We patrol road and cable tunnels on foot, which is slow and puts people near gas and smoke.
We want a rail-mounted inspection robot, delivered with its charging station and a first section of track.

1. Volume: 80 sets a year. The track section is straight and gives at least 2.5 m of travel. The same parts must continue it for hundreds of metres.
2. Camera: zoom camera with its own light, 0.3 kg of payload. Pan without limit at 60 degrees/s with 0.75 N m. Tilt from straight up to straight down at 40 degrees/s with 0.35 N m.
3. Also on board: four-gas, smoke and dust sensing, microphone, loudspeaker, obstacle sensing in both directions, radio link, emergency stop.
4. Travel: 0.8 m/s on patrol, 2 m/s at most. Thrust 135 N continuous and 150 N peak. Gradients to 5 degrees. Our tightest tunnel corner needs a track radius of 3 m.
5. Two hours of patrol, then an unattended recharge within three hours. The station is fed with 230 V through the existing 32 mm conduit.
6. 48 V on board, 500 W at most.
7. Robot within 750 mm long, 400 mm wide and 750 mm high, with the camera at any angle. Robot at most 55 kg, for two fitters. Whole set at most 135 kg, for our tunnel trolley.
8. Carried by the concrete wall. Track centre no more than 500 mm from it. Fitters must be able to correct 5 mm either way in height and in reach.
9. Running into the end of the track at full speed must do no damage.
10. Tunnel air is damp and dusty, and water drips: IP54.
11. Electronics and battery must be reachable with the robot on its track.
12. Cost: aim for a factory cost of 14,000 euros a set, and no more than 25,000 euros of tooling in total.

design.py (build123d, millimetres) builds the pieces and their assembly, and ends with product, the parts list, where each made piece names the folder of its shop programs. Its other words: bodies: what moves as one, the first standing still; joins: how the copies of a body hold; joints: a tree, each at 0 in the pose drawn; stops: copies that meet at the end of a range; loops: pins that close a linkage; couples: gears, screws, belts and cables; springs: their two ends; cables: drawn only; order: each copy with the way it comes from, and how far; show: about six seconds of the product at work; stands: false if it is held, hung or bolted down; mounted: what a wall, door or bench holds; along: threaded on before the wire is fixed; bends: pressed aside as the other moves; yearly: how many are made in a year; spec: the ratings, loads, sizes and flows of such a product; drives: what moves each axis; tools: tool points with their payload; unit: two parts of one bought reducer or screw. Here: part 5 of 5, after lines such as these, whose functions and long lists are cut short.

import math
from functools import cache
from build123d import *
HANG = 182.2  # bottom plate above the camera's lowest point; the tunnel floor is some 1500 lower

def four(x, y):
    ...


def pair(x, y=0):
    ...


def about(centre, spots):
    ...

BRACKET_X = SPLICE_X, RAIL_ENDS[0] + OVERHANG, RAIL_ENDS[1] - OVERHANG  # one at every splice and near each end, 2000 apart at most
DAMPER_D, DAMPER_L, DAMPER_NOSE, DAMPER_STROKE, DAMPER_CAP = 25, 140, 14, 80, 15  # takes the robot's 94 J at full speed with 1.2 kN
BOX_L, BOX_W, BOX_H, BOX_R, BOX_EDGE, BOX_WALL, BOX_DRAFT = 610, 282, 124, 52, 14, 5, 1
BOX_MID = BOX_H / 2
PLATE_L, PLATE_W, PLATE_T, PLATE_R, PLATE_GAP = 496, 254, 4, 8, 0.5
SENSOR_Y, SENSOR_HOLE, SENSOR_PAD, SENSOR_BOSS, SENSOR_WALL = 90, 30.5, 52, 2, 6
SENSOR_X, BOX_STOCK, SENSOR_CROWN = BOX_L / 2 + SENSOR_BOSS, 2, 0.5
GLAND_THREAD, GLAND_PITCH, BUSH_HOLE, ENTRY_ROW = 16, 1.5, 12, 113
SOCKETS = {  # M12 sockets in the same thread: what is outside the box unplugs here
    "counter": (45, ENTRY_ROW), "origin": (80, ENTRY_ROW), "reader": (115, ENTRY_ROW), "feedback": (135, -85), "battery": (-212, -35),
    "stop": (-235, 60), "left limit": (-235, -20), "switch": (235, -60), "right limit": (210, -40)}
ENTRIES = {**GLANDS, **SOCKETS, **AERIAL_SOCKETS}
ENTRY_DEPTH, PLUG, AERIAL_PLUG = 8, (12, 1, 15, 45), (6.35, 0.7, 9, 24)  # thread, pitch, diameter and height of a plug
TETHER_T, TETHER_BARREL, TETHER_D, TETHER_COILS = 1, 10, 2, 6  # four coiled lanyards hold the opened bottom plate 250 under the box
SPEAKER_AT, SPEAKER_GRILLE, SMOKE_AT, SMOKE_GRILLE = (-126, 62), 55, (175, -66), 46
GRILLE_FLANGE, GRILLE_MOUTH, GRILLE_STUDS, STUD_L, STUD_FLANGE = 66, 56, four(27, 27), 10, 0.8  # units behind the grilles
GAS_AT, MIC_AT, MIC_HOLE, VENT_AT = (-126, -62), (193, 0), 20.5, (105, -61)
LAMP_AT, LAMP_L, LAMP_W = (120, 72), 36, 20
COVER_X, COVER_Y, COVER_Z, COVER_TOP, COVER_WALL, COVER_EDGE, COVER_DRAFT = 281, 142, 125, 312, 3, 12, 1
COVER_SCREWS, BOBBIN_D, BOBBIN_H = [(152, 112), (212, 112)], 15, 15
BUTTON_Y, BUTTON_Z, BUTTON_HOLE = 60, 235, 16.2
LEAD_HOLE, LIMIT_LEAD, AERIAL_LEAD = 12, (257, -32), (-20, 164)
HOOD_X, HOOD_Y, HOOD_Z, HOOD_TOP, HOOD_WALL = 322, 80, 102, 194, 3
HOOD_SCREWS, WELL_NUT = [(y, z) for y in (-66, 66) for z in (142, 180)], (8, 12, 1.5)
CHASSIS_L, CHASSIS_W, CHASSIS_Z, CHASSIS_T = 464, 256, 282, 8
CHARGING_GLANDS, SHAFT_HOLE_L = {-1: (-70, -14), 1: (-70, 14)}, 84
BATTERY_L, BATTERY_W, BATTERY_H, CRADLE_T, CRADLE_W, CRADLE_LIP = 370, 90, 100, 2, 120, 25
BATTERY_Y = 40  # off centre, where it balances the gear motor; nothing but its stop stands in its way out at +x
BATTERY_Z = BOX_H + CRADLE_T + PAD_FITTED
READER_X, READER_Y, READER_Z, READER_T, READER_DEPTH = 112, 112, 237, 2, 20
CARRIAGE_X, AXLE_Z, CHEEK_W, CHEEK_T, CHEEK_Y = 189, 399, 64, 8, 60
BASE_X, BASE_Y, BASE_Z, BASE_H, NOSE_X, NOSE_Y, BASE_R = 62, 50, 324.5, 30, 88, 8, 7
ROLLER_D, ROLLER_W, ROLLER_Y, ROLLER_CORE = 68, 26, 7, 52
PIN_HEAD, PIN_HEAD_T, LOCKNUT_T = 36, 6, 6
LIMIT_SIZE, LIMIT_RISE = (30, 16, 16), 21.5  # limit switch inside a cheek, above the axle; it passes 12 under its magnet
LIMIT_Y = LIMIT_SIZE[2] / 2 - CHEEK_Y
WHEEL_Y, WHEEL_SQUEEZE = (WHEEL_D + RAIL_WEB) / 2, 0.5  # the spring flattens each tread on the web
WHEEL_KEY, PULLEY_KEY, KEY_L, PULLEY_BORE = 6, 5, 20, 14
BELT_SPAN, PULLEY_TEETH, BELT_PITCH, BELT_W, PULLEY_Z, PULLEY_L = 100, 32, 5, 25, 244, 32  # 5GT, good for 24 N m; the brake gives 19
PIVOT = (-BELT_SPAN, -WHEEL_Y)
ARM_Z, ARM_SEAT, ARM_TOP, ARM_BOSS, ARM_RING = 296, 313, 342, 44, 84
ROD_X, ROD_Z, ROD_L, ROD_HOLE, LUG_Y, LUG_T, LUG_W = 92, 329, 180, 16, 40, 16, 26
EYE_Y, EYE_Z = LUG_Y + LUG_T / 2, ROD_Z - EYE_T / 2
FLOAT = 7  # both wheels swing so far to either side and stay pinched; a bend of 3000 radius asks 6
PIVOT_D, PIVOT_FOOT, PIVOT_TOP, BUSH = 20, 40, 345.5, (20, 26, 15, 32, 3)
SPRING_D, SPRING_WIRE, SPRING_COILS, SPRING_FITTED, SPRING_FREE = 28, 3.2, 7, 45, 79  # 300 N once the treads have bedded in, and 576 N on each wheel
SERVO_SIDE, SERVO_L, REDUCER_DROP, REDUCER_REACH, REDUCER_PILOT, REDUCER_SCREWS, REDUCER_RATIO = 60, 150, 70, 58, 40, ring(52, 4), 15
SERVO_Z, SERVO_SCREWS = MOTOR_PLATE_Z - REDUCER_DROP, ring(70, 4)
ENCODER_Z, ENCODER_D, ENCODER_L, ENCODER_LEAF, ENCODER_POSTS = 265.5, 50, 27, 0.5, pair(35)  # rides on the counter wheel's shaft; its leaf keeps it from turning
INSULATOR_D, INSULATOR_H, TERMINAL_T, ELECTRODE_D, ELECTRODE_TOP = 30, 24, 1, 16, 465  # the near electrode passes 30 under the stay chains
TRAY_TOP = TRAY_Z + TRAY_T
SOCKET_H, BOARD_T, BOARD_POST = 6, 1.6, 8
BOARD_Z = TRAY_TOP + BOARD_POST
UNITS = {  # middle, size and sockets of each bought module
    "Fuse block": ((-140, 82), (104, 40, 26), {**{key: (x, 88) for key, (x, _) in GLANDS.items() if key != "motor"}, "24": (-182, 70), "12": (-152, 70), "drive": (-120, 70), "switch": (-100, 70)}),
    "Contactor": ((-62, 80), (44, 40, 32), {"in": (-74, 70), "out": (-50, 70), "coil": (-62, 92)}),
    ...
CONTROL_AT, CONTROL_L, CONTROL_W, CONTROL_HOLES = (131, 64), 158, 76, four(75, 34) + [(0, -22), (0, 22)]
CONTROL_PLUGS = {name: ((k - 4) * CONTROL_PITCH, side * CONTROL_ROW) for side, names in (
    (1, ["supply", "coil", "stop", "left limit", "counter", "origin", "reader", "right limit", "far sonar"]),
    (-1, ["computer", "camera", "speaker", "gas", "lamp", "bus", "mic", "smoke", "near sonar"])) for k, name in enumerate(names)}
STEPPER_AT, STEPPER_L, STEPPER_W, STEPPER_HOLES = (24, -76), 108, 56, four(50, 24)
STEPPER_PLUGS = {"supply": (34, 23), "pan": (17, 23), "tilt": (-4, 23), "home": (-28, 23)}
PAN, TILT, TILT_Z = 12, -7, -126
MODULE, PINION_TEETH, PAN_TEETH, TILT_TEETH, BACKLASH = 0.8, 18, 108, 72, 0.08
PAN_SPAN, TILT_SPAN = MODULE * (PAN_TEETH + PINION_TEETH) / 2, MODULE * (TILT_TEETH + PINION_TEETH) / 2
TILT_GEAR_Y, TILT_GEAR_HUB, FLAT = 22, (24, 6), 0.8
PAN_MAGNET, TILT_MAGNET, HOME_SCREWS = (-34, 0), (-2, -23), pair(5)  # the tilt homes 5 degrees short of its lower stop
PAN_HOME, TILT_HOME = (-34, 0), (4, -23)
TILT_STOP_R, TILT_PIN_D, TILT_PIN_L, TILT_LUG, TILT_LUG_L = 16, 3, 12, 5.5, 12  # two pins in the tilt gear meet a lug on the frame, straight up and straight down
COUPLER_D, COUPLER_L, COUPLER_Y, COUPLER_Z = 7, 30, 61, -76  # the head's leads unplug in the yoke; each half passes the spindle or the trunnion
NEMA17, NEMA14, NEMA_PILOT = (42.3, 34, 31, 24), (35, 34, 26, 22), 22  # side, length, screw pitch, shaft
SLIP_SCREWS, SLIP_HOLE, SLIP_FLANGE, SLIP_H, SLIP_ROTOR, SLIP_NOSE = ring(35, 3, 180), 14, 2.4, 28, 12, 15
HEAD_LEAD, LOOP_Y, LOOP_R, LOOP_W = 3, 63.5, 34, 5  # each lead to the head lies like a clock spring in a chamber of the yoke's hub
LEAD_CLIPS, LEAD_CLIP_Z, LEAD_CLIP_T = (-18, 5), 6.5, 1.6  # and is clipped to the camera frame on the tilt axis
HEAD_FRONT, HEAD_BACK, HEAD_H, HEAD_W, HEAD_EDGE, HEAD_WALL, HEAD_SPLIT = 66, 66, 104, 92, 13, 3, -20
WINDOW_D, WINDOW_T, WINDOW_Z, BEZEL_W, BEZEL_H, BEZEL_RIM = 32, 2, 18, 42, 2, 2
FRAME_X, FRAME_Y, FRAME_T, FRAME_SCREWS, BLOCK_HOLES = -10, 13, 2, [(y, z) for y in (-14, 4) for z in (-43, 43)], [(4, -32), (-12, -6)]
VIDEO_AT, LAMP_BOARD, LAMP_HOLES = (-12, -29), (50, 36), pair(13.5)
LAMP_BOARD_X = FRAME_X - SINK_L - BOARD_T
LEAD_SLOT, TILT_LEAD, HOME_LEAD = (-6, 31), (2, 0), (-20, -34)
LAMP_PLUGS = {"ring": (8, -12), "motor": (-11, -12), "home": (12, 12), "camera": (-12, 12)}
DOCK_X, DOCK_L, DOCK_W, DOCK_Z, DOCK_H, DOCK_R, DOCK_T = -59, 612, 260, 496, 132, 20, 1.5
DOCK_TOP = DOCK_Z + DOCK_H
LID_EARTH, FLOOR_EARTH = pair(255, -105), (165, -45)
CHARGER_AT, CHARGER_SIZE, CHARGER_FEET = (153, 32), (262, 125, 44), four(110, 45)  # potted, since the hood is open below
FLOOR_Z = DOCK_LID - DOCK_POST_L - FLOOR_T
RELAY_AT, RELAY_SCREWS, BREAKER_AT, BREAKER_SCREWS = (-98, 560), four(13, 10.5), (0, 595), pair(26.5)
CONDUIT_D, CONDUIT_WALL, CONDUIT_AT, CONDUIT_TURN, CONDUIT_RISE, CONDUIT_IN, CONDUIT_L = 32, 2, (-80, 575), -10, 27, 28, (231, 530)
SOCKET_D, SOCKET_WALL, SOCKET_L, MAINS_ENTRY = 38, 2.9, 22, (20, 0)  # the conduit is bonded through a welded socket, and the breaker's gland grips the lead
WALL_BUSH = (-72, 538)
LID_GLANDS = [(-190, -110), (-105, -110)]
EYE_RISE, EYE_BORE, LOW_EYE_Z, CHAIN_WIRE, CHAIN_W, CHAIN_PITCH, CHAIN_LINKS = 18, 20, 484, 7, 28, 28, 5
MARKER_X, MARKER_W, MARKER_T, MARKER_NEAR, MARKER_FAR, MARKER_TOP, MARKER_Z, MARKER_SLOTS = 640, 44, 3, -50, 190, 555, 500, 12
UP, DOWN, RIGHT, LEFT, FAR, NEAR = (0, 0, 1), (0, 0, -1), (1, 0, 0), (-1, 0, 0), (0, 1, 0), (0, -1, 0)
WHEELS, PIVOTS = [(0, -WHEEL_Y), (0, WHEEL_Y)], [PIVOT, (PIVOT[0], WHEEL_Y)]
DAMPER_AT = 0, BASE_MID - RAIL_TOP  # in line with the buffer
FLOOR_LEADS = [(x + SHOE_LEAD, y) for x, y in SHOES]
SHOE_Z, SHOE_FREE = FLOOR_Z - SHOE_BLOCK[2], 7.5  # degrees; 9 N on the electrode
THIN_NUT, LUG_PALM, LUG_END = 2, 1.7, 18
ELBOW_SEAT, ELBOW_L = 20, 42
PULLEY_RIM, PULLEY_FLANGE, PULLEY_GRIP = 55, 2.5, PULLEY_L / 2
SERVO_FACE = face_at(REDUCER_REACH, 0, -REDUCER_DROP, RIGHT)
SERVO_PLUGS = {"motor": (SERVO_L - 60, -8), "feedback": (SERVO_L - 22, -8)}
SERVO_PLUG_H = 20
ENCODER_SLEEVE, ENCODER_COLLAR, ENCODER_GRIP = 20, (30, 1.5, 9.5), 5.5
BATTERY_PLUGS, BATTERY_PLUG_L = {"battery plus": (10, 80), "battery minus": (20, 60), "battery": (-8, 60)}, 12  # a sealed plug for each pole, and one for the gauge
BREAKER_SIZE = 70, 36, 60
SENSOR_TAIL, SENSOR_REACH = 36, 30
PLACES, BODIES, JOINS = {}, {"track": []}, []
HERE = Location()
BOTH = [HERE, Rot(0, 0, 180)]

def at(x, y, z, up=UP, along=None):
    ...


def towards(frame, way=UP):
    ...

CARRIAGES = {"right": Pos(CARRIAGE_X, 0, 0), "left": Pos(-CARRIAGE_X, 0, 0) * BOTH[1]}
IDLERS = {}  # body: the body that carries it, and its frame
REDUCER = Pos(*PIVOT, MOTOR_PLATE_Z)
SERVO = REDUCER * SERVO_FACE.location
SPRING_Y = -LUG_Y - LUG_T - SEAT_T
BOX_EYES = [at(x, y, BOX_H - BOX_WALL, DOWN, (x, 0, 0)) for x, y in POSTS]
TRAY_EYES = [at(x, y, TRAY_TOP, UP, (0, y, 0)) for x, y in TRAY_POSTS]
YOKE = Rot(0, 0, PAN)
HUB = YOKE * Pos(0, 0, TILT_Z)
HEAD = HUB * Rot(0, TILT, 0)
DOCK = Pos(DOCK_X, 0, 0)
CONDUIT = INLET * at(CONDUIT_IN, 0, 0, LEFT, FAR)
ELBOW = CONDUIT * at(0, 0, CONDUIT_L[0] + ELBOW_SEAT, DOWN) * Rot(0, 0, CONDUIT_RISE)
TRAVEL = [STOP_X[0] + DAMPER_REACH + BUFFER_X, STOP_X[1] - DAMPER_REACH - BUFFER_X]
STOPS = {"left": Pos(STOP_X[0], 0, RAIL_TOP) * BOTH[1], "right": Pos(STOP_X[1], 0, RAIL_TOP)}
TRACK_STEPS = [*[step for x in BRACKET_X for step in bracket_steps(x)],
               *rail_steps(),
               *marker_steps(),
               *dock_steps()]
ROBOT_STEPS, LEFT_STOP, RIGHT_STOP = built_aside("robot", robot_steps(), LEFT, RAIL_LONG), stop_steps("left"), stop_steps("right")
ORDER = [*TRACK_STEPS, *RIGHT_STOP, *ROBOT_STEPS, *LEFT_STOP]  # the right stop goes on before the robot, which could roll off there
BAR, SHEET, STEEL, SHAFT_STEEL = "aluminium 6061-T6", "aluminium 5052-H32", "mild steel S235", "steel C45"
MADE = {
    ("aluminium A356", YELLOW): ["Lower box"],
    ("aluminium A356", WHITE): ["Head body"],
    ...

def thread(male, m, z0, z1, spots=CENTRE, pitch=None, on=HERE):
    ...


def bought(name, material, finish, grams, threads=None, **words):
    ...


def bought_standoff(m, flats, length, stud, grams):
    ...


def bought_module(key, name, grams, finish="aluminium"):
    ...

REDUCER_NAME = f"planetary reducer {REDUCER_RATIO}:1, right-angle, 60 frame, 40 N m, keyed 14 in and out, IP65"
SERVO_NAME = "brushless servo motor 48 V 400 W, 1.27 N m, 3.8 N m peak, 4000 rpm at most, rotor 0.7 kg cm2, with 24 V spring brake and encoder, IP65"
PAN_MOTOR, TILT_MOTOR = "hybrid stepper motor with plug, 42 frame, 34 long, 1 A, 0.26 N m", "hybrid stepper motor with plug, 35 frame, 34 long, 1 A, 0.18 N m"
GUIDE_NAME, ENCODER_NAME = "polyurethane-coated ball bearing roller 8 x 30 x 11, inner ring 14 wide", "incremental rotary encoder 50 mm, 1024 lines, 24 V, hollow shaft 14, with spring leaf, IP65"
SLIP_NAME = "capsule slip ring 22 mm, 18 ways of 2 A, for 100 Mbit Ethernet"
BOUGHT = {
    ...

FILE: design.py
    "Aerial plug": bought("SMA cable plug with boot", "brass", "nickel", 5, thread(False, AERIAL_PLUG[0], 5, 14, pitch=AERIAL_PLUG[1])),

    "Box tether eye": bought("crimp eye M8 for cord 2", "stainless steel", "stainless steel", 2.5),
    "Tray tether eye": bought("crimp eye M4 for cord 2", "stainless steel", "stainless steel", 1.4),
    "Support ring": bought("support washer DIN 988 S 30 x 42 x 2.5, zinc-plated", "steel", "zinc steel", 13),
    "Panel nut M30": bought("panel nut M30 x 1.5, 36 across flats", "brass", "nickel", 17, thread(False, 30, 0, 5, pitch=1.5)),
    "Panel nut M20": bought("panel nut M20 x 1.5, 26 across flats", "brass", "nickel", 11, thread(False, 20, 0, 5, pitch=1.5)),
    "Panel nut M16": bought("panel nut M16 x 1, 19 across flats", "brass", "nickel", 4, thread(False, 16, 0, 4, pitch=1)),
    "Tab washer": bought("tab washer MB4, DIN 5406, 20 x 36 x 1", "steel", "bright steel", 4),
    "Swivel locknut": bought("slotted bearing nut KM4, DIN 981, M20 x 1", "steel", "bright steel", 20, thread(False, 20, 0, LOCKNUT_T, pitch=1)),
    "Wheel key": bought("round-ended key 6 x 6 x 20", SHAFT_STEEL, "bright steel", 5.3),
    "Pulley key": bought("round-ended key 5 x 5 x 20", SHAFT_STEEL, "bright steel", 3.7),
    "Pivot bush": bought("flanged sintered bush 20 x 26 x 15, flange 32 x 3", "sintered bronze", "bronze", 27),
    "Wheel seal": bought("rotary shaft seal 25 x 47 x 7, type A, nbr", "rubber", "black rubber", 18),
    "Pan seal": bought("rotary shaft seal 28 x 40 x 5, low friction, nbr", "rubber", "black rubber", 7),
    "Tilt seal": bought("lip sealing ring G 18 x 24 x 3, nbr", "rubber", "black rubber", 1.2),
    "Tilt lug": bought_standoff(3, TILT_LUG, TILT_LUG_L, 6, 2.5),
    "Lead coupler": bought("in-line micro plug and socket, 8 ways of 2 A, 7 x 30", "PA6", "black plastic", 3),
    "Lead clip": bought("P-clip for a 3 mm cable, 6 wide, M3", "PA6", "white plastic", 0.2),
    "Lamp lens": bought("triple LED lens 20 mm, 25 degrees", "PC", "clear", 2),
    "Cable bush": bought("push-in rubber cable bush 12 x 7 x 6", "rubber", "black rubber", 1),
    "Service plug": bought("rubber blanking plug 12 mm, flat head 15.5", "rubber", "black rubber", 1.3),
    "Cover bobbin": bought("rubber buffer mount 15 x 15 M4, stud 10 mm and tapped hole", "rubber", "black rubber", 7.6, thread(True, 4, 0, -10) + thread(False, 4, BOBBIN_H, BOBBIN_H - 4)),
    "Well nut": bought("rubber well nut 8 x 12 with brass insert M4", "rubber", "black rubber", 1.5, thread(False, 4, -5, -WELL_NUT[1])),
    "Buffer": bought("rubber buffer 25 x 30, one stud M6 x 18", "rubber", "black rubber", 28, thread(True, 6, 0, -18)),
    "Guide roller hub": bought(GUIDE_NAME, "bearing steel", "bright steel", 9),
    "Guide roller": bought(GUIDE_NAME, "bearing steel", "black plastic", 13),
    **{name: bought(f"timing pulley 5GT, {PULLEY_TEETH} teeth, {BELT_W} mm belt, no hub, bore 14, keyway, {kind}", "aluminium", "aluminium", 145, thread(False, 5, 7, 22.5, on=at(0, 0, PULLEY_GRIP, FAR)))
       for name, kind in (("Pulley", "two flanges"), ("Motor pulley", "no flanges"))},
    "Belt": bought(f"high-torque timing belt 5GT, {BELT_W} wide, endless, 360 long, 72 teeth", "rubber", "black rubber", 36, flexible=True),
    "Reducer": bought(REDUCER_NAME, "steel", "aluminium", 1450, thread(False, 5, 0, -10, REDUCER_SCREWS) + thread(False, 5, 0, -12, SERVO_SCREWS, on=SERVO_FACE.location)),
    "Reducer output": bought(REDUCER_NAME, "steel", "bright steel", 180),
    "Reducer input": bought(REDUCER_NAME, "steel", "bright steel", 110),
    "Servo motor": bought(SERVO_NAME, "steel", "black paint", 1550),
    "Servo shaft": bought(SERVO_NAME, "steel", "bright steel", 350),
    "Encoder": bought(ENCODER_NAME, "aluminium", "black paint", 130),
    "Encoder shaft": bought(ENCODER_NAME, "stainless steel", "bright steel", 65, thread(False, 4, PULLEY_BORE / 2, ENCODER_COLLAR[0] / 2, on=at(0, 0, ENCODER_GRIP, FAR))),
    "Pan motor": bought(PAN_MOTOR, "steel", "black paint", 216, thread(False, 3, 0, -4.5, four(NEMA17[2] / 2, NEMA17[2] / 2))),
    "Pan motor shaft": bought(PAN_MOTOR, "stainless steel", "bright steel", 5),
    "Tilt motor": bought(TILT_MOTOR, "steel", "black paint", 166, thread(False, 3, 0, -4.5, four(NEMA14[2] / 2, NEMA14[2] / 2))),
    "Tilt motor shaft": bought(TILT_MOTOR, "stainless steel", "bright steel", 5),
    "Slip ring": bought(SLIP_NAME, "PA6", "black plastic", 25),
    "Slip ring rotor": bought(SLIP_NAME, "PA6", "black plastic", 5),
    "Home sensor": bought("Hall switch 5 V, two M3 inserts", "PA6", "black plastic", 4, thread(False, 3, 0, 8, HOME_SCREWS)),
    "Proximity switch": bought("magnetic proximity switch 24 V, PNP, range 90, 30 x 16 x 14", "PA6", "black plastic", 15),
    "Limit switch": bought("bistable magnetic limit switch 24 V, NC, range 20, IP67, 30 x 16 x 16", "PA6", "black plastic", 15),
    "Tag reader": bought("RFID read head 24 V 2 W, RS-485", "PA6", "black plastic", 80, thread(False, 4, 0, 10, pair(25))),
    "Position tag": bought("RFID position tag with magnet, 50 x 8, two M5 inserts", "PA6", "#6c6862 plastic", 25, thread(False, 5, 0, 6, pair(MARKER_SLOTS))),
    "Sonar": bought("ultrasonic obstacle sensor 24 V 1 W, 4 m, M30 x 1.5, IP67", "aluminium", "aluminium", 150, thread(True, 30, 0, -SENSOR_TAIL, pitch=1.5)),
    "Radar": bought("77 GHz obstacle radar 12 V 3 W, M30 x 1.5, IP67", "aluminium", "aluminium", 260, thread(True, 30, 0, -SENSOR_TAIL, pitch=1.5)),
    "Gas head": bought("four-gas sensor head 24 V 2 W, RS-485, M30 x 1.5", "stainless steel", "stainless steel", 240, thread(True, 30, 0, -24, pitch=1.5)),
    "Microphone": bought("weatherproof panel microphone with sealing ring, M20 x 1.5", "aluminium", "#4a2018 plastic", 20, thread(True, 20, 0, -24, pitch=1.5)),
    "Vent plug": bought("membrane vent plug with sealing ring, M12 x 1.5, IP67", "PA6", "#e8c800 plastic", 3, thread(True, 12, 0, -10, pitch=1.5)),
    "Loudspeaker": bought("weatherproof loudspeaker 66 mm, 8 ohm 5 W", "steel", "black plastic", 130),
    "Smoke sensor": bought("aspirated smoke and dust sensor 24 V 2 W, RS-485, sealed behind its flange", "PC", "black plastic", 70),
    "Status lamp": bought("LED signal lamp 24 V 1 W, green, 36 x 20", "PC", "#19f0a8 plastic", 10),
    "Stop button": bought("sealed emergency stop button, M16, mushroom 30, 2 NC 24 V 3 A, IP65", "PA6", "red plastic", 18, thread(True, 16, 0, -28, pitch=1)),
    "Power switch": bought("latching push switch 16 mm, 60 V 3 A, IP67", "stainless steel", "stainless steel", 16, thread(True, 16, 0, -28, pitch=1)),
    "Antenna": bought("panel antenna 5.8 GHz, 100 x 50 x 8", "ABS", "white plastic", 50),
    "Battery": bought("lithium iron phosphate battery 48 V 15 Ah, 30 A, with protection board, thermistor and charge gauge on RS-485, IP65", "aluminium", "blue plastic", 6500),
    "Insulator": bought("standoff insulator 30 x 24, M8 stud and M8 insert", "bakelite", "black plastic", 35, thread(True, 8, 0, -12) + thread(False, 8, INSULATOR_H, INSULATOR_H - 13)),
    "Ring terminal": bought("bare ring terminal 4 mm2, M8", "copper", "tin", 3),
    "Camera block": bought("network zoom camera block 12 V 4 W, 4 MP, 10x", "aluminium", "black plastic", 130, thread(False, 3, FRAME_X, FRAME_X - 6, BLOCK_HOLES, on=Plane.YZ.location)),
    "Window": bought("coated glass window 32 x 2", "glass", "#15181c plastic", 4),
    **bought_module("Fuse block", "fuse block 58 V, main fuse 30 A, branches 10 A and 5 A, with charging diode, sense resistor and main relay", 140, "black plastic"),
    **bought_module("Contactor", "DC contactor 48 V 40 A, coil 24 V 2 W, with mirror contact", 120, "black plastic"),
    **bought_module("Converter 24 V", "DC-DC converter 48 V to 24 V 5 A", 180),
    **bought_module("Converter 12 V", "DC-DC converter 48 V to 12 V 5 A", 180),
    **bought_module("Computer", "fanless embedded computer 12 V 15 W", 450, "black anodised aluminium"),
    **bought_module("Radio bridge", "5.8 GHz radio bridge 12 V 6 W", 120),
    **bought_module("Network switch", "Ethernet switch, 5 ports, 12 V 2 W", 110),
    **bought_module("Servo driver", "servo driver 48 V, 12 A, 32 A peak, CANopen, with safe torque off, two limit inputs and a brake switch for a separate 24 V", 350, "black anodised aluminium"),
    "Charger": bought("potted battery charger 230 V to 58.4 V 8 A, fused, double insulated, IP67", "aluminium", "black anodised aluminium", 2800, thread(False, 4, 0, 10, CHARGER_FEET)),
    "Dock relay": bought("potted docking relay 60 V 20 A, closes on a sense resistor, IP67", "PA6", "black plastic", 70, thread(False, 4, 0, 10, RELAY_SCREWS)),
    "Dock breaker": bought("enclosed residual-current breaker 230 V 6 A, IP65", "PA6", "grey plastic", 220,
                           thread(False, 6, 0, 10, BREAKER_SCREWS) + thread(False, GLAND_THREAD, BREAKER_SIZE[2], BREAKER_SIZE[2] - 10, [MAINS_ENTRY], GLAND_PITCH)),
    "Conduit elbow": bought("PVC conduit elbow 32", "PVC", "#e3dac0 plastic", 35),
    "Wall anchor": bought("wedge anchor M12 x 90 with nut and washer", "steel", "zinc steel", 100),
    "Eye bolt": bought("eye bolt DIN580 M8, 140 kg, steel C15E, zinc-plated", "steel", "zinc steel", 55, thread(True, 8, 0, -13)),
    "Stay chain": bought(f"link chain {CHAIN_WIRE} x {CHAIN_PITCH}, {CHAIN_LINKS} links, 300 kg, zinc-plated", "mild steel", "zinc steel", 130)}

PIECES = {name: {"folder": name.lower().replace(" ", "_"), "material": material, "finish": finish} for (material, finish), names in MADE.items() for name in names}
PIECES["Contact shoe"]["flexible"] = True
JOINS += [[f"Stay chain-{k}", f"Eye bolt-{2 * k - 1}", "linked"] for k in range(1, len(BRACKET_X) + 1)]


def point(x, y, z):
    return [round(x, 3), round(y, 3), round(z + HANG, 3)]


def hinge(name, on, moves, frame, **words):
    return {"name": name, "type": "hinge", "on": on, "moves": moves, "at": point(*frame.position), "axis": list(towards(frame)), **words}


ROLLERS = [(f"{end} roller {k}", f"{end} carriage", frame * at(0, side * ROLLER_Y, AXLE_Z, FAR)) for end, frame in CARRIAGES.items() for k, side in enumerate((-1, 1), 1)]
SWIVEL = 0.55  # degrees of play on straight rail; the carriages turn 3.6 in the tightest bend, but the track is drawn straight
ARM_LIFT = round(math.degrees(math.asin(FLOAT / BELT_SPAN)), 1)
TILT_RANGE = [-90 - TILT, 90 - TILT]

JOINTS = [
    {"name": "travel", "type": "slide", "on": "track", "moves": "chassis", "at": point(0, 0, AXLE_Z), "axis": [1, 0, 0], "range": TRAVEL},
    hinge("pan", "chassis", "yoke", YOKE),  # endless, through the slip ring
    hinge("tilt", "yoke", "head", HUB * at(0, 0, 0, FAR), range=TILT_RANGE),
    hinge("pan rotor", "chassis", "pan rotor", Pos(PAN_SPAN, 0, TRAY_TOP)),
    hinge("tilt rotor", "head", "tilt rotor", HEAD * at(TILT_SPAN, 0, 0, FAR)),
    hinge("drive arm", "chassis", "drive arm", Pos(*PIVOT, ARM_SEAT), range=[-ARM_LIFT, 0]),
    hinge("drive wheel", "drive arm", "drive wheel", Pos(*WHEELS[0], ARM_SEAT)),
    hinge("counter arm", "chassis", "counter arm", Pos(*PIVOTS[1], ARM_SEAT), range=[0, ARM_LIFT]),
    hinge("tie rod", "counter arm", "tie rod", Pos(ROD_X, EYE_Y, ROD_Z)),
    hinge("counter wheel", "counter arm", "counter wheel", Pos(*WHEELS[1], ARM_SEAT)),
    hinge("motor pulley", "chassis", "motor pulley", REDUCER),
    hinge("servo rotor", "chassis", "servo rotor", SERVO),
    *[hinge(f"{end} swivel", "chassis", f"{end} carriage", frame * Pos(0, 0, CHASSIS_Z), range=[-SWIVEL, SWIVEL]) for end, frame in CARRIAGES.items()],
    *[{"name": f"{end} damper", "type": "slide", "on": "track", "moves": f"{end} damper", "at": point(*(frame * Pos(0, *DAMPER_AT)).position), "axis": list(towards(frame, RIGHT)),
       "range": [0, DAMPER_STROKE]} for end, frame in STOPS.items()],
    *[hinge(name, carriage, name, frame) for name, carriage, frame in ROLLERS],
    *[hinge(name, carriage, name, frame) for name, (carriage, frame) in IDLERS.items()]]


def lead(d, finish, *legs):
    """A cable round its corners. Each leg is a body, the frame that its corners are given in, and the corners."""
    corners = [(body, (frame * Pos(*p)).position) for body, frame, points in legs for p in points]
    ways = [(b[1] - a[1]).normalized() for a, b in zip(corners, corners[1:])]
    through = [(*corners[0], ways[0])]
    for (body, p), into, out in zip(corners[1:], ways, ways[1:]):
        cut = 3.1 * d * math.tan(math.radians(into.get_angle(out)) / 2)
        through += [(body, p - into * cut, into), (body, p + out * cut, out)] if cut > 0.3 else [(body, p, into)]
    through.append((*corners[-1], ways[-1]))
    return {"d": d, "finish": finish, "through": [[body, point(*p), [round(v, 4) for v in way]] for body, p, way in through]}


def wire(d, *corners, finish="black rubber"):
    return lead(d, finish, ("chassis", HERE, corners))


def socket(name, key):
    return (*UNITS[name][2][key], TRAY_TOP + UNITS[name][1][2] + SOCKET_H)


def control(key):
    return (*about(CONTROL_AT, [CONTROL_PLUGS[key]])[0], BOARD_Z + BOARD_T)


def stepper_plug(key):
    return (*about(STEPPER_AT, [STEPPER_PLUGS[key]])[0], BOARD_Z + BOARD_T)


def lamp_plug(key):
    y, z = LAMP_PLUGS[key]
    return LAMP_BOARD_X + BOARD_T, y, WINDOW_Z - z


def arch(start, end, z, *via):
    """Corners from one upright plug or hole over to another."""
    return [(*p[:2], z) for p in (start, *via, end)] + [end]


def patch(d, start, end, z, *via, finish="black rubber"):
    return wire(d, start, *arch(start, end, z, *via), finish=finish)


def gland(key, z):
    return (*ENTRIES[key], z)


def plugged(key, z):
    """The last two corners of a lead that comes down to its plug on the roof."""
    return gland(key, z), gland(key, BOX_H + (PLUG if key in SOCKETS else AERIAL_PLUG)[3])


def tail(key, end, z, *via):
    """From the back of a roof socket to a board or module."""
    return patch(4, gland(key, BOX_H - ENTRY_DEPTH), end, z, *via)


def battery_plug(key):
    y, z = BATTERY_PLUGS[key]
    return -BATTERY_L / 2 - BATTERY_PLUG_L, BATTERY_Y + y, BATTERY_Z + z


def fused(key, z):
    """The last corners of a core that comes down through its gland to the fuse block."""
    x, y, top = socket("Fuse block", key)
    return gland(key, z), gland(key, BOX_H - 2 * ENTRY_DEPTH), (x, y, top + 9), (x, y, top)


def battery_lead(key, finish):
    _, y, z = battery_plug(key)
    return wire(4.5, battery_plug(key), (-222, y, z), (-222, ENTRY_ROW + 5, z), *fused(key, z), finish=finish)


def gauge_lead():
    _, y, z = battery_plug("battery")
    return wire(4, battery_plug("battery"), (SOCKETS["battery"][0], y, z), *plugged("battery", z))


def tether(low, high):
    """A coiled lanyard of aramid cord in polyurethane, with no metal in it. It draws itself together as the plate is lifted."""
    foot, head, count = (low * Pos(8, 0, TETHER_BARREL)).position, (high * Pos(12, 0, TETHER_BARREL)).position, 4 * TETHER_COILS
    x, y = [math.copysign(7 * TETHER_D, v) for v in (foot.X, foot.Y)]
    start, end, square = foot + Vector(0, 0, 14), head - Vector(0, 0, 14), [(0, 0), (x, 0), (x, y), (0, y)]
    return wire(TETHER_D, foot, *[start + (end - start) * (k / count) + Vector(*square[k % 4]) for k in range(count + 1)], head, finish="black plastic")


def under_tray(key, x, *corners):
    """From a part on the bottom plate, up through the tray's slot, to the control board."""
    rise = (x, -6, corners[-1][2])
    return wire(3, *corners, rise, *arch(rise, control(key), 84))


def charging_lead(key, side, finish):
    x, y, z = PIVOT[0] - 28, side * WHEEL_Y, PIVOT_TOP + INSULATOR_H + 2
    entry, over, under = CHARGING_GLANDS[side], ARM_TOP - 6, CHASSIS_Z - 20 + 3 * side
    return wire(4.5, (x, y, z), (x - 17, y, z), (x - 17, y, over), (x + 10, side * 56, over), (*entry, over), (*entry, under), *fused(key, under), finish=finish)


def limit_leads(end, side, z, *via):
    key, (x, y), height = f"{end} limit", LIMIT_LEAD, AXLE_Z + LIMIT_RISE
    down = [(LIMIT_SIZE[0] / 2, LIMIT_Y, height), (x - CARRIAGE_X, LIMIT_Y, height), (x - CARRIAGE_X, y, BASE_Z)]
    return [lead(4, "black rubber", (f"{end} carriage", CARRIAGES[end], down), ("chassis", HERE, [(side * x, side * y, COVER_TOP - 20), (side * x, side * y, 222), *plugged(key, 188)])),
            tail(key, control(key), z, *via)]


def aerial_leads(end, side, z, *via):
    key, y, height = f"{end} aerial", side * AERIAL_LEAD[0], AERIAL_LEAD[1]
    return [wire(4, (side * (HOOD_X - HOOD_WALL - 8), y, height), *plugged(key, height)), tail(key, socket("Radio bridge", end), z, *via)]


def servo_lead(key, d, z, end):
    along, across = SERVO_PLUGS[key]
    plug = (PIVOT[0] + REDUCER_REACH + along, PIVOT[1] + across, SERVO_Z + SERVO_SIDE / 2 + SERVO_PLUG_H)
    return patch(d, plug, end, z, finish="orange plastic" if key == "motor" else "green plastic")


def service_loop():
    """Corners of nearly two turns, wound inward from the ribs that grip it to the tilt axis. A quarter turn of the head either way only opens or closes it."""
    outer, pitch = LOOP_R - 4, 1.5 * HEAD_LEAD
    coil = [Vector((outer - pitch * turn / 360) / math.cos(math.radians(22.5)), 0, 0).rotate(Axis.Y, turn) for turn in (22.5 + 45 * k for k in range(14))]
    return [(outer, LOOP_Y, 13), *[(p.X, LOOP_Y, p.Z) for p in coil], (0, LOOP_Y, 0)]


def head_leads(side, *corners):
    """From the slip ring's rotor down the spindle to a coupler in one arm of the yoke; from there round the loop, through the trunnion and its clip."""
    finish, turn = "blue plastic" if side < 0 else "black rubber", BOTH[side < 0]
    down = [(0, 2.2, TRAY_TOP - SLIP_NOSE), (0, 2.2, -30), (0, COUPLER_Y, -30), (0, COUPLER_Y, COUPLER_Z + COUPLER_L)]
    on = [(0, COUPLER_Y, COUPLER_Z - TILT_Z), (0, COUPLER_Y, LOOP_R + 3), (16, COUPLER_Y, LOOP_R - 6), *service_loop()]
    return [lead(HEAD_LEAD, finish, ("yoke", YOKE * turn, down)), lead(HEAD_LEAD, finish, ("yoke", HUB * turn, on), ("head", HEAD, [(CLIPPED, side * TILT_GEAR_Y, 0), *corners]))]


def dock_lead(d, finish, *corners):
    return lead(d, finish, ("track", DOCK, corners))


def shoe_lead(k, z, finish):
    x, y = FLOOR_LEADS[k]
    relay = (RELAY_AT[0] - 10, DOCK_T - DOCK_W / 2 + 40, z) if k else (RELAY_AT[0] - 20, y - 20, z)
    return dock_lead(4, finish, relay, *([(relay[0], y, z)] if k else [(relay[0] - 15, relay[1], z)]), (x, y, z), (x, y, SHOE_Z))


TAIL, CLIPPED = SENSOR_X - SENSOR_TAIL, FRAME_X + FRAME_T + BOARD_POST + LEAD_CLIP_T / 2
BREAKER_BACK, CHARGER_END = DOCK_T - DOCK_W / 2 + BREAKER_SIZE[2], CHARGER_AT[0] - CHARGER_SIZE[0] / 2
BOND_X, BOND_Y, BOND_Z, BOND_LOW, BOND_DROP = LID_EARTH[1][0] + LUG_END, LID_EARTH[1][1], DOCK_TOP + STUD_FLANGE + 2.75, FLOOR_Z - 2.75, DOCK_L / 2 + 5

# Electrics
# 48 V, 30 A: battery > fuse block (main fuse, relay held by the power switch) > converters, and contactor > servo driver. Cores of 4 mm2.
# The battery's gauge tells the computer its charge, temperature and current, and so when to return and whether the shoes have made contact.
# Charging, 58.4 V, 8 A: 230 V mains > breaker > charger > docking relay > shoes > electrodes > diode in the fuse block > battery.
# The shoes are dead until the relay finds the robot's sense resistor. The dock's hood and floor are earthed on studs of their own.
# 24 V, 5 A: converter > control board > camera board. 12 V, 5 A: converter > computer, radar, radio bridge and network switch.
# Travel servo and its brake: servo driver, by the orange lead; its encoder by the green one. The driver's limit is set to 8 A, 0.92 N m, which is 150 N at the wheel.
# The bus lead brings the servo driver CAN, both limit switches, which stop it without the microcontroller, and 24 V for the brake and the torque enable.
# Stop button: one contact drops the contactor; the other cuts that 24 V and the supply of both stepper drivers. Both, and the contactor's mirror contact, are read back.
# Counter encoder, limit and origin switches, tag reader, sonars, gas head, microphone, loudspeaker, lamp and smoke sensor: each on its plug of the control board.
# Pan and tilt steppers, 1 A and half of it at rest, and their home sensors: two drivers on the camera board; tilt through the slip ring and the lamp board.
# Camera block, 12 V from the lamp board; its Ethernet runs through the slip ring to the network switch.
# Both leads to the head are high-flex, and turn freely in the trunnions; these are bedded in silicone in the sealed yoke.
# The end of the long conduit, and the leads in and on it, go into the wall's junction box
# Leads are drawn taut, each bundle as one; those to the bottom plate are laced into one loom that is 50 longer than the tethers
CABLES = [
    battery_lead("battery plus", "red plastic"), battery_lead("battery minus", "black rubber"),
    gauge_lead(), tail("battery", socket("Computer", "battery"), 100),
    charging_lead("plus", 1, "red plastic"), charging_lead("minus", -1, "black rubber"),
    servo_lead("motor", 7, 258, socket("Servo driver", "motor")), servo_lead("feedback", 6, 240, plugged("feedback", 0)[1]),
    wire(6, gland("feedback", BOX_H - ENTRY_DEPTH), socket("Servo driver", "feedback"), finish="green plastic"),
    *limit_leads("left", -1, 100, (-150, 20), (-60, 45), (60, 45)), *limit_leads("right", 1, 93),
    *aerial_leads("left", -1, 96), *aerial_leads("right", 1, 103, (100, -52), (-150, -50)),
    wire(4, (28 - COVER_X, BUTTON_Y, BUTTON_Z), *plugged("stop", BUTTON_Z)), tail("stop", control("stop"), 103, (-200, 55), (40, 55)),
    wire(4, (COVER_X - 28, -BUTTON_Y, BUTTON_Z), *plugged("switch", BUTTON_Z)), tail("switch", socket("Fuse block", "switch"), 98, (190, -20), (-20, 30)),
    lead(4, "black rubber", ("counter arm", HERE, [(5, ENTRY_ROW, ENCODER_Z - ENCODER_L + 8)]), ("chassis", HERE, plugged("counter", ENCODER_Z - ENCODER_L + 8))), tail("counter", control("counter"), 76, (95, 110)),
    wire(4, (READER_X - 40, READER_Y + 7, READER_Z - 8), (READER_X - 40, READER_Y + 7, 208), *plugged("origin", 182)), tail("origin", control("origin"), 88),
    wire(4, (READER_X + 15, READER_Y + 10, READER_Z - 18), (READER_X + 15, READER_Y + 10, 206), *plugged("reader", 182)), tail("reader", control("reader"), 96),
    *[tether(low, high) for low, high in zip(TRAY_EYES, BOX_EYES)],
    wire(4, (TAIL, SENSOR_Y, BOX_MID), (245, SENSOR_Y, BOX_MID), *arch((228, SENSOR_Y), control("far sonar"), 84)),
    wire(4, (TAIL, -SENSOR_Y, BOX_MID), (245, -SENSOR_Y, BOX_MID), (222, -40, 62), *arch((222, 0), control("near sonar"), 84)),
    wire(4, (-TAIL, -SENSOR_Y, BOX_MID), (-245, -SENSOR_Y, BOX_MID), *arch((-215, -SENSOR_Y), socket("Computer", "radar"), 100)),
    under_tray("speaker", 104, (SPEAKER_AT[0] + 23, SPEAKER_AT[1], 29), (85, SPEAKER_AT[1], 29)),
    under_tray("gas", 115, (*GAS_AT, 24), (*GAS_AT, 36), (80, GAS_AT[1], 36)),
    under_tray("lamp", 128, (*LAMP_AT, PLATE_T + 8), (*LAMP_AT, 28)),
    under_tray("mic", 156, (*MIC_AT, 24), (*MIC_AT, 35)),
    under_tray("smoke", 142, (SMOKE_AT[0] - 29, SMOKE_AT[1], 20), (SMOKE_AT[0] - 42, SMOKE_AT[1], 20)),
    patch(4, socket("Fuse block", "24"), socket("Converter 24 V", "in"), 93, finish="red plastic"),
    patch(4, socket("Fuse block", "12"), socket("Converter 12 V", "in"), 93, finish="red plastic"),
    patch(6, socket("Fuse block", "drive"), socket("Contactor", "in"), 108, finish="red plastic"),
    patch(6, socket("Contactor", "out"), socket("Servo driver", "power"), 110, finish="red plastic"),
    patch(3, socket("Contactor", "coil"), control("coil"), 96, (30, 104)),
    patch(4, socket("Converter 24 V", "out"), control("supply"), 93, (-125, 48), (20, 48), finish="red plastic"),
    patch(3, socket("Converter 12 V", "switch"), socket("Network switch", "power"), 89),
    patch(3, socket("Converter 12 V", "computer"), socket("Computer", "power"), 96),
    patch(3, socket("Converter 12 V", "radio"), socket("Radio bridge", "power"), 90),
    patch(4, socket("Computer", "lan"), socket("Network switch", "computer"), 107, finish="blue plastic"),
    patch(4, socket("Radio bridge", "lan"), socket("Network switch", "radio"), 113, finish="blue plastic"),
    patch(3, socket("Computer", "serial"), control("computer"), 96, (60, -30)),
    patch(3, control("bus"), socket("Servo driver", "bus"), 105),
    patch(3, control("camera"), stepper_plug("supply"), 90),
    patch(4, (0, 4, TRAY_TOP + SLIP_H), socket("Network switch", "camera"), 91, finish="blue plastic"),
    patch(4, (0, -4, TRAY_TOP + SLIP_H), stepper_plug("tilt"), 89),
    wire(3, (PAN_SPAN, -NEMA17[0] / 2 - 4, TRAY_TOP + 28), (PAN_SPAN, -34, TRAY_TOP + 28), (*stepper_plug("pan")[:2], TRAY_TOP + 28), stepper_plug("pan")),
    wire(2.5, (PAN_HOME[0], -9, 37), (PAN_HOME[0], -20, 37), (*HOME_LEAD, 37), *arch(HOME_LEAD, stepper_plug("home"), 74)),
    *head_leads(-1, (CLIPPED, -2, 0), (3, *VIDEO_AT), (FRAME_X, *VIDEO_AT)),
    *head_leads(1, (CLIPPED, -10, 0), (4, -2, LEAD_SLOT[1]), (-28, 0, LEAD_SLOT[1]), (-40, *lamp_plug("ring")[1:]), lamp_plug("ring")),
    lead(3, "black rubber", ("head", HEAD, [(TILT_SPAN, -15, NEMA14[0] / 2 + 4), (TILT_SPAN, -15, 32), (5, -10, LEAD_SLOT[1]), (-25, -10, LEAD_SLOT[1]), (-40, *lamp_plug("motor")[1:]), lamp_plug("motor")])),
    lead(2, "black rubber", ("head", HEAD, [(TILT_HOME[0] - 9, 25, TILT_HOME[1]), (-28, 25, TILT_HOME[1]), (-28, 25, 6), (-38, *lamp_plug("home")[1:]), lamp_plug("home")])),
    lead(2, "red plastic", ("head", HEAD, [(-30, lamp_plug("camera")[1], 20 - WINDOW_Z), (-38, *lamp_plug("camera")[1:]), lamp_plug("camera")])),
    lead(8, "grey plastic", ("track", ELBOW, [(ELBOW_SEAT + CONDUIT_L[1], 0, 0), (0, 0, 0)]), ("track", CONDUIT, [(0, 0, -30)]),
         ("track", DOCK, [(-190, -18, BREAKER_AT[1]), (BREAKER_AT[0] - MAINS_ENTRY[0], -18, BREAKER_AT[1]), (BREAKER_AT[0] - MAINS_ENTRY[0], BREAKER_BACK - 10, BREAKER_AT[1])])),
    dock_lead(7, "#c9c4b4 plastic", (BREAKER_AT[0], BREAKER_BACK, BREAKER_AT[1] - 12), (BREAKER_AT[0], -8, BREAKER_AT[1] - 12), (LID_GLANDS[0][0], -8, BREAKER_AT[1] - 12),
              (*LID_GLANDS[0], BREAKER_AT[1] - 12), (*LID_GLANDS[0], DOCK_TOP + 58), (-145, -112, DOCK_TOP + 70), (*LID_GLANDS[1], DOCK_TOP + 58), (*LID_GLANDS[1], 590), (LID_GLANDS[1][0], 60, 590), (-10, 60, 555), (CHARGER_END, 60, 555)),
    dock_lead(6, "red plastic", (CHARGER_END, 10, RELAY_AT[1] - 8), (RELAY_AT[0] + 10, 10, RELAY_AT[1] - 8), (RELAY_AT[0] + 10, DOCK_T - DOCK_W / 2 + 40, RELAY_AT[1] - 8)),
    shoe_lead(0, RELAY_AT[1], "black rubber"), shoe_lead(1, RELAY_AT[1], "red plastic"),
    lead(5, "#c9c4b4 plastic", ("track", DOCK, [(-BOND_X, BOND_Y, BOND_Z), (-BOND_X - 17, BOND_Y, BOND_Z), (-BOND_DROP, BOND_Y, DOCK_TOP + 8), (-350, -100, DOCK_TOP - 16), (-358, -78, CONDUIT_AT[1] + 24)]),
         ("track", CONDUIT, [(6, -20, 113), (10, -20, CONDUIT_L[0] - 14)]), ("track", ELBOW, [(80, 0, 22), (ELBOW_SEAT + CONDUIT_L[1], 0, 19)])),
    # The floor's earth passes under the hood between the two electrodes, 55 above the wheels.
    dock_lead(4, "#c9c4b4 plastic", (BOND_X, BOND_Y, BOND_Z), (BOND_DROP, BOND_Y, BOND_Z), (BOND_DROP, BOND_Y, 565), (324, -55, 505), (300, -30, 482),
              (238, -35, 484), (202, FLOOR_EARTH[1], BOND_LOW), (FLOOR_EARTH[0] + LUG_END, FLOOR_EARTH[1], BOND_LOW)),

    # The breaker's earth terminal is fed from the lid's stud.
    dock_lead(4, "#c9c4b4 plastic", (LID_EARTH[0][0] + 5, BOND_Y - 3, BOND_Z), (-207, -122, 644), (-166, -122, 668), (-106, -122, 648), (-47, -126, 636), (-5, -135, 630),
              (BREAKER_AT[0] + BREAKER_SCREWS[1][0], -135, BREAKER_AT[1])),
    # The relay tells the tunnel's control that the robot is docked.
    lead(4, "#c9c4b4 plastic", ("track", ELBOW, [(ELBOW_SEAT + CONDUIT_L[1], 5, 19), (80, 5, 22)]), ("track", CONDUIT, [(15, -14, CONDUIT_L[0] - 14), (19, -6, 100)]),
         ("track", DOCK, [(-358, -48, 545), (-338, -72, 516), (-320, *WALL_BUSH), (-285, *WALL_BUSH), (-240, -55, 570), (RELAY_AT[0] - 10, -55, 570), (RELAY_AT[0] - 10, DOCK_T - DOCK_W / 2 + 40, 570)]))]

product = {
    "name": "Rail-hung tunnel inspection robot",
    "yearly": 80,
    "pieces": {**PIECES, **BOUGHT},
    "bodies": BODIES,
    "joins": JOINS,
    "joints": JOINTS,
    "stops": [{"joint": "travel", "at": TRAVEL[0], "between": ["Buffer-2", "Damper rod-1"]}, {"joint": "travel", "at": TRAVEL[1], "between": ["Buffer-1", "Damper rod-2"]},
              {"joint": "drive arm", "at": 0, "between": ["Wheel tread-1", "Long rail-1"]}, {"joint": "drive arm", "at": -ARM_LIFT, "between": ["Bearing housing-1", "Chassis plate-1"]},
              {"joint": "counter arm", "at": 0, "between": ["Wheel tread-2", "Long rail-1"]}, {"joint": "counter arm", "at": ARM_LIFT, "between": ["Bearing housing-2", "Chassis plate-1"]},
              *[{"joint": "tilt", "at": end, "between": ["Tilt lug-1", f"Tilt pin-{k}"]} for k, end in enumerate(TILT_RANGE, 1)]],
    "loops": [{"between": ["tie rod", "drive arm"], "type": "slot", "at": point(ROD_X, SPRING_Y, ROD_Z), "axis": [0, 0, 1], "along": [0, 1, 0]}],
    "couples": [{"follows": "drive wheel", "drive": "travel", "between": ["Wheel tread-1", "Long rail-1"], "friction": True},
                {"follows": "counter wheel", "drive": "travel", "between": ["Wheel tread-2", "Long rail-1"], "friction": True},
                *[{"follows": name, "drive": "travel", "between": [f"Roller tread-{k}", "Long rail-1"], "friction": True} for k, (name, _, _) in enumerate(ROLLERS, 1)],
                *[{"follows": name, "drive": "travel", "between": [BODIES[name][0], "Long rail-1"], "friction": True} for name in IDLERS if "lift" in name],
                {"follows": "motor pulley", "drive": "drive wheel", "between": ["Motor pulley-1", "Pulley-1"], "belt": "Belt-1"},
                {"follows": "servo rotor", "drive": "motor pulley", "ratio": REDUCER_RATIO, "between": ["Reducer input-1", "Reducer output-1"], "unit": True},
                {"follows": "pan rotor", "drive": "pan", "ratio": -PAN_TEETH / PINION_TEETH, "between": ["Pinion-1", "Pan gear-1"]},
                {"follows": "tilt rotor", "drive": "tilt", "ratio": TILT_TEETH / PINION_TEETH, "between": ["Pinion-2", "Tilt gear-1"]}],
    "springs": [{"copy": "Preload spring-1", "from": ["drive arm", point(ROD_X, SPRING_Y, ROD_Z)], "to": ["tie rod", point(ROD_X, SPRING_Y - SPRING_FITTED, ROD_Z)]}],
    "bends": [["Contact shoe-1", "Electrode-1"], ["Contact shoe-2", "Electrode-2"]],
    "cables": CABLES,
    "drives": [{"joint": "travel", "by": ["Servo motor-1", "Servo shaft-1"], "rated": 135, "peak": 150, "speed": 2000, "brake": True},
               {"joint": "pan", "by": ["Pan motor-1", "Pan motor shaft-1"], "rated": 0.75, "peak": 1.4, "speed": 60},
               {"joint": "tilt", "by": ["Tilt motor-1", "Tilt motor shaft-1"], "rated": 0.35, "peak": 0.65, "speed": 40}],
    "tools": [{"on": "Camera block-1", "at": point(*(HEAD * Pos(-HEAD_FRONT / 2, 0, -WINDOW_Z)).position), "payload_kg": 0.3}],
    "order": ORDER,
    "show": [{"move": {"travel": -400, "pan": 78, "tilt": -20}, "seconds": 1.5}, {"move": {"pan": -100, "tilt": -70}, "seconds": 2}, {"light": True, "seconds": 0.5},
             {"move": {"travel": 900, "pan": 168, "tilt": 25}, "seconds": 2.5}, {"move": {"travel": 0, "pan": 0, "tilt": 0}, "seconds": 1.5}],
    "stands": False,
    "mounted": [*[f"{name}-{k}" for name in ("Wall plate", "Wall anchor") for k in range(1, len(PLACES[name]) + 1)], "Long conduit-1"],
    # The lower box and the camera are sealed; the cover and the dock's hood are open to the rail, and only shed drips from units of IP65 or better
    "spec": {"grams": 120000, "volts": 48, "watts": 500, "ip": 54}}
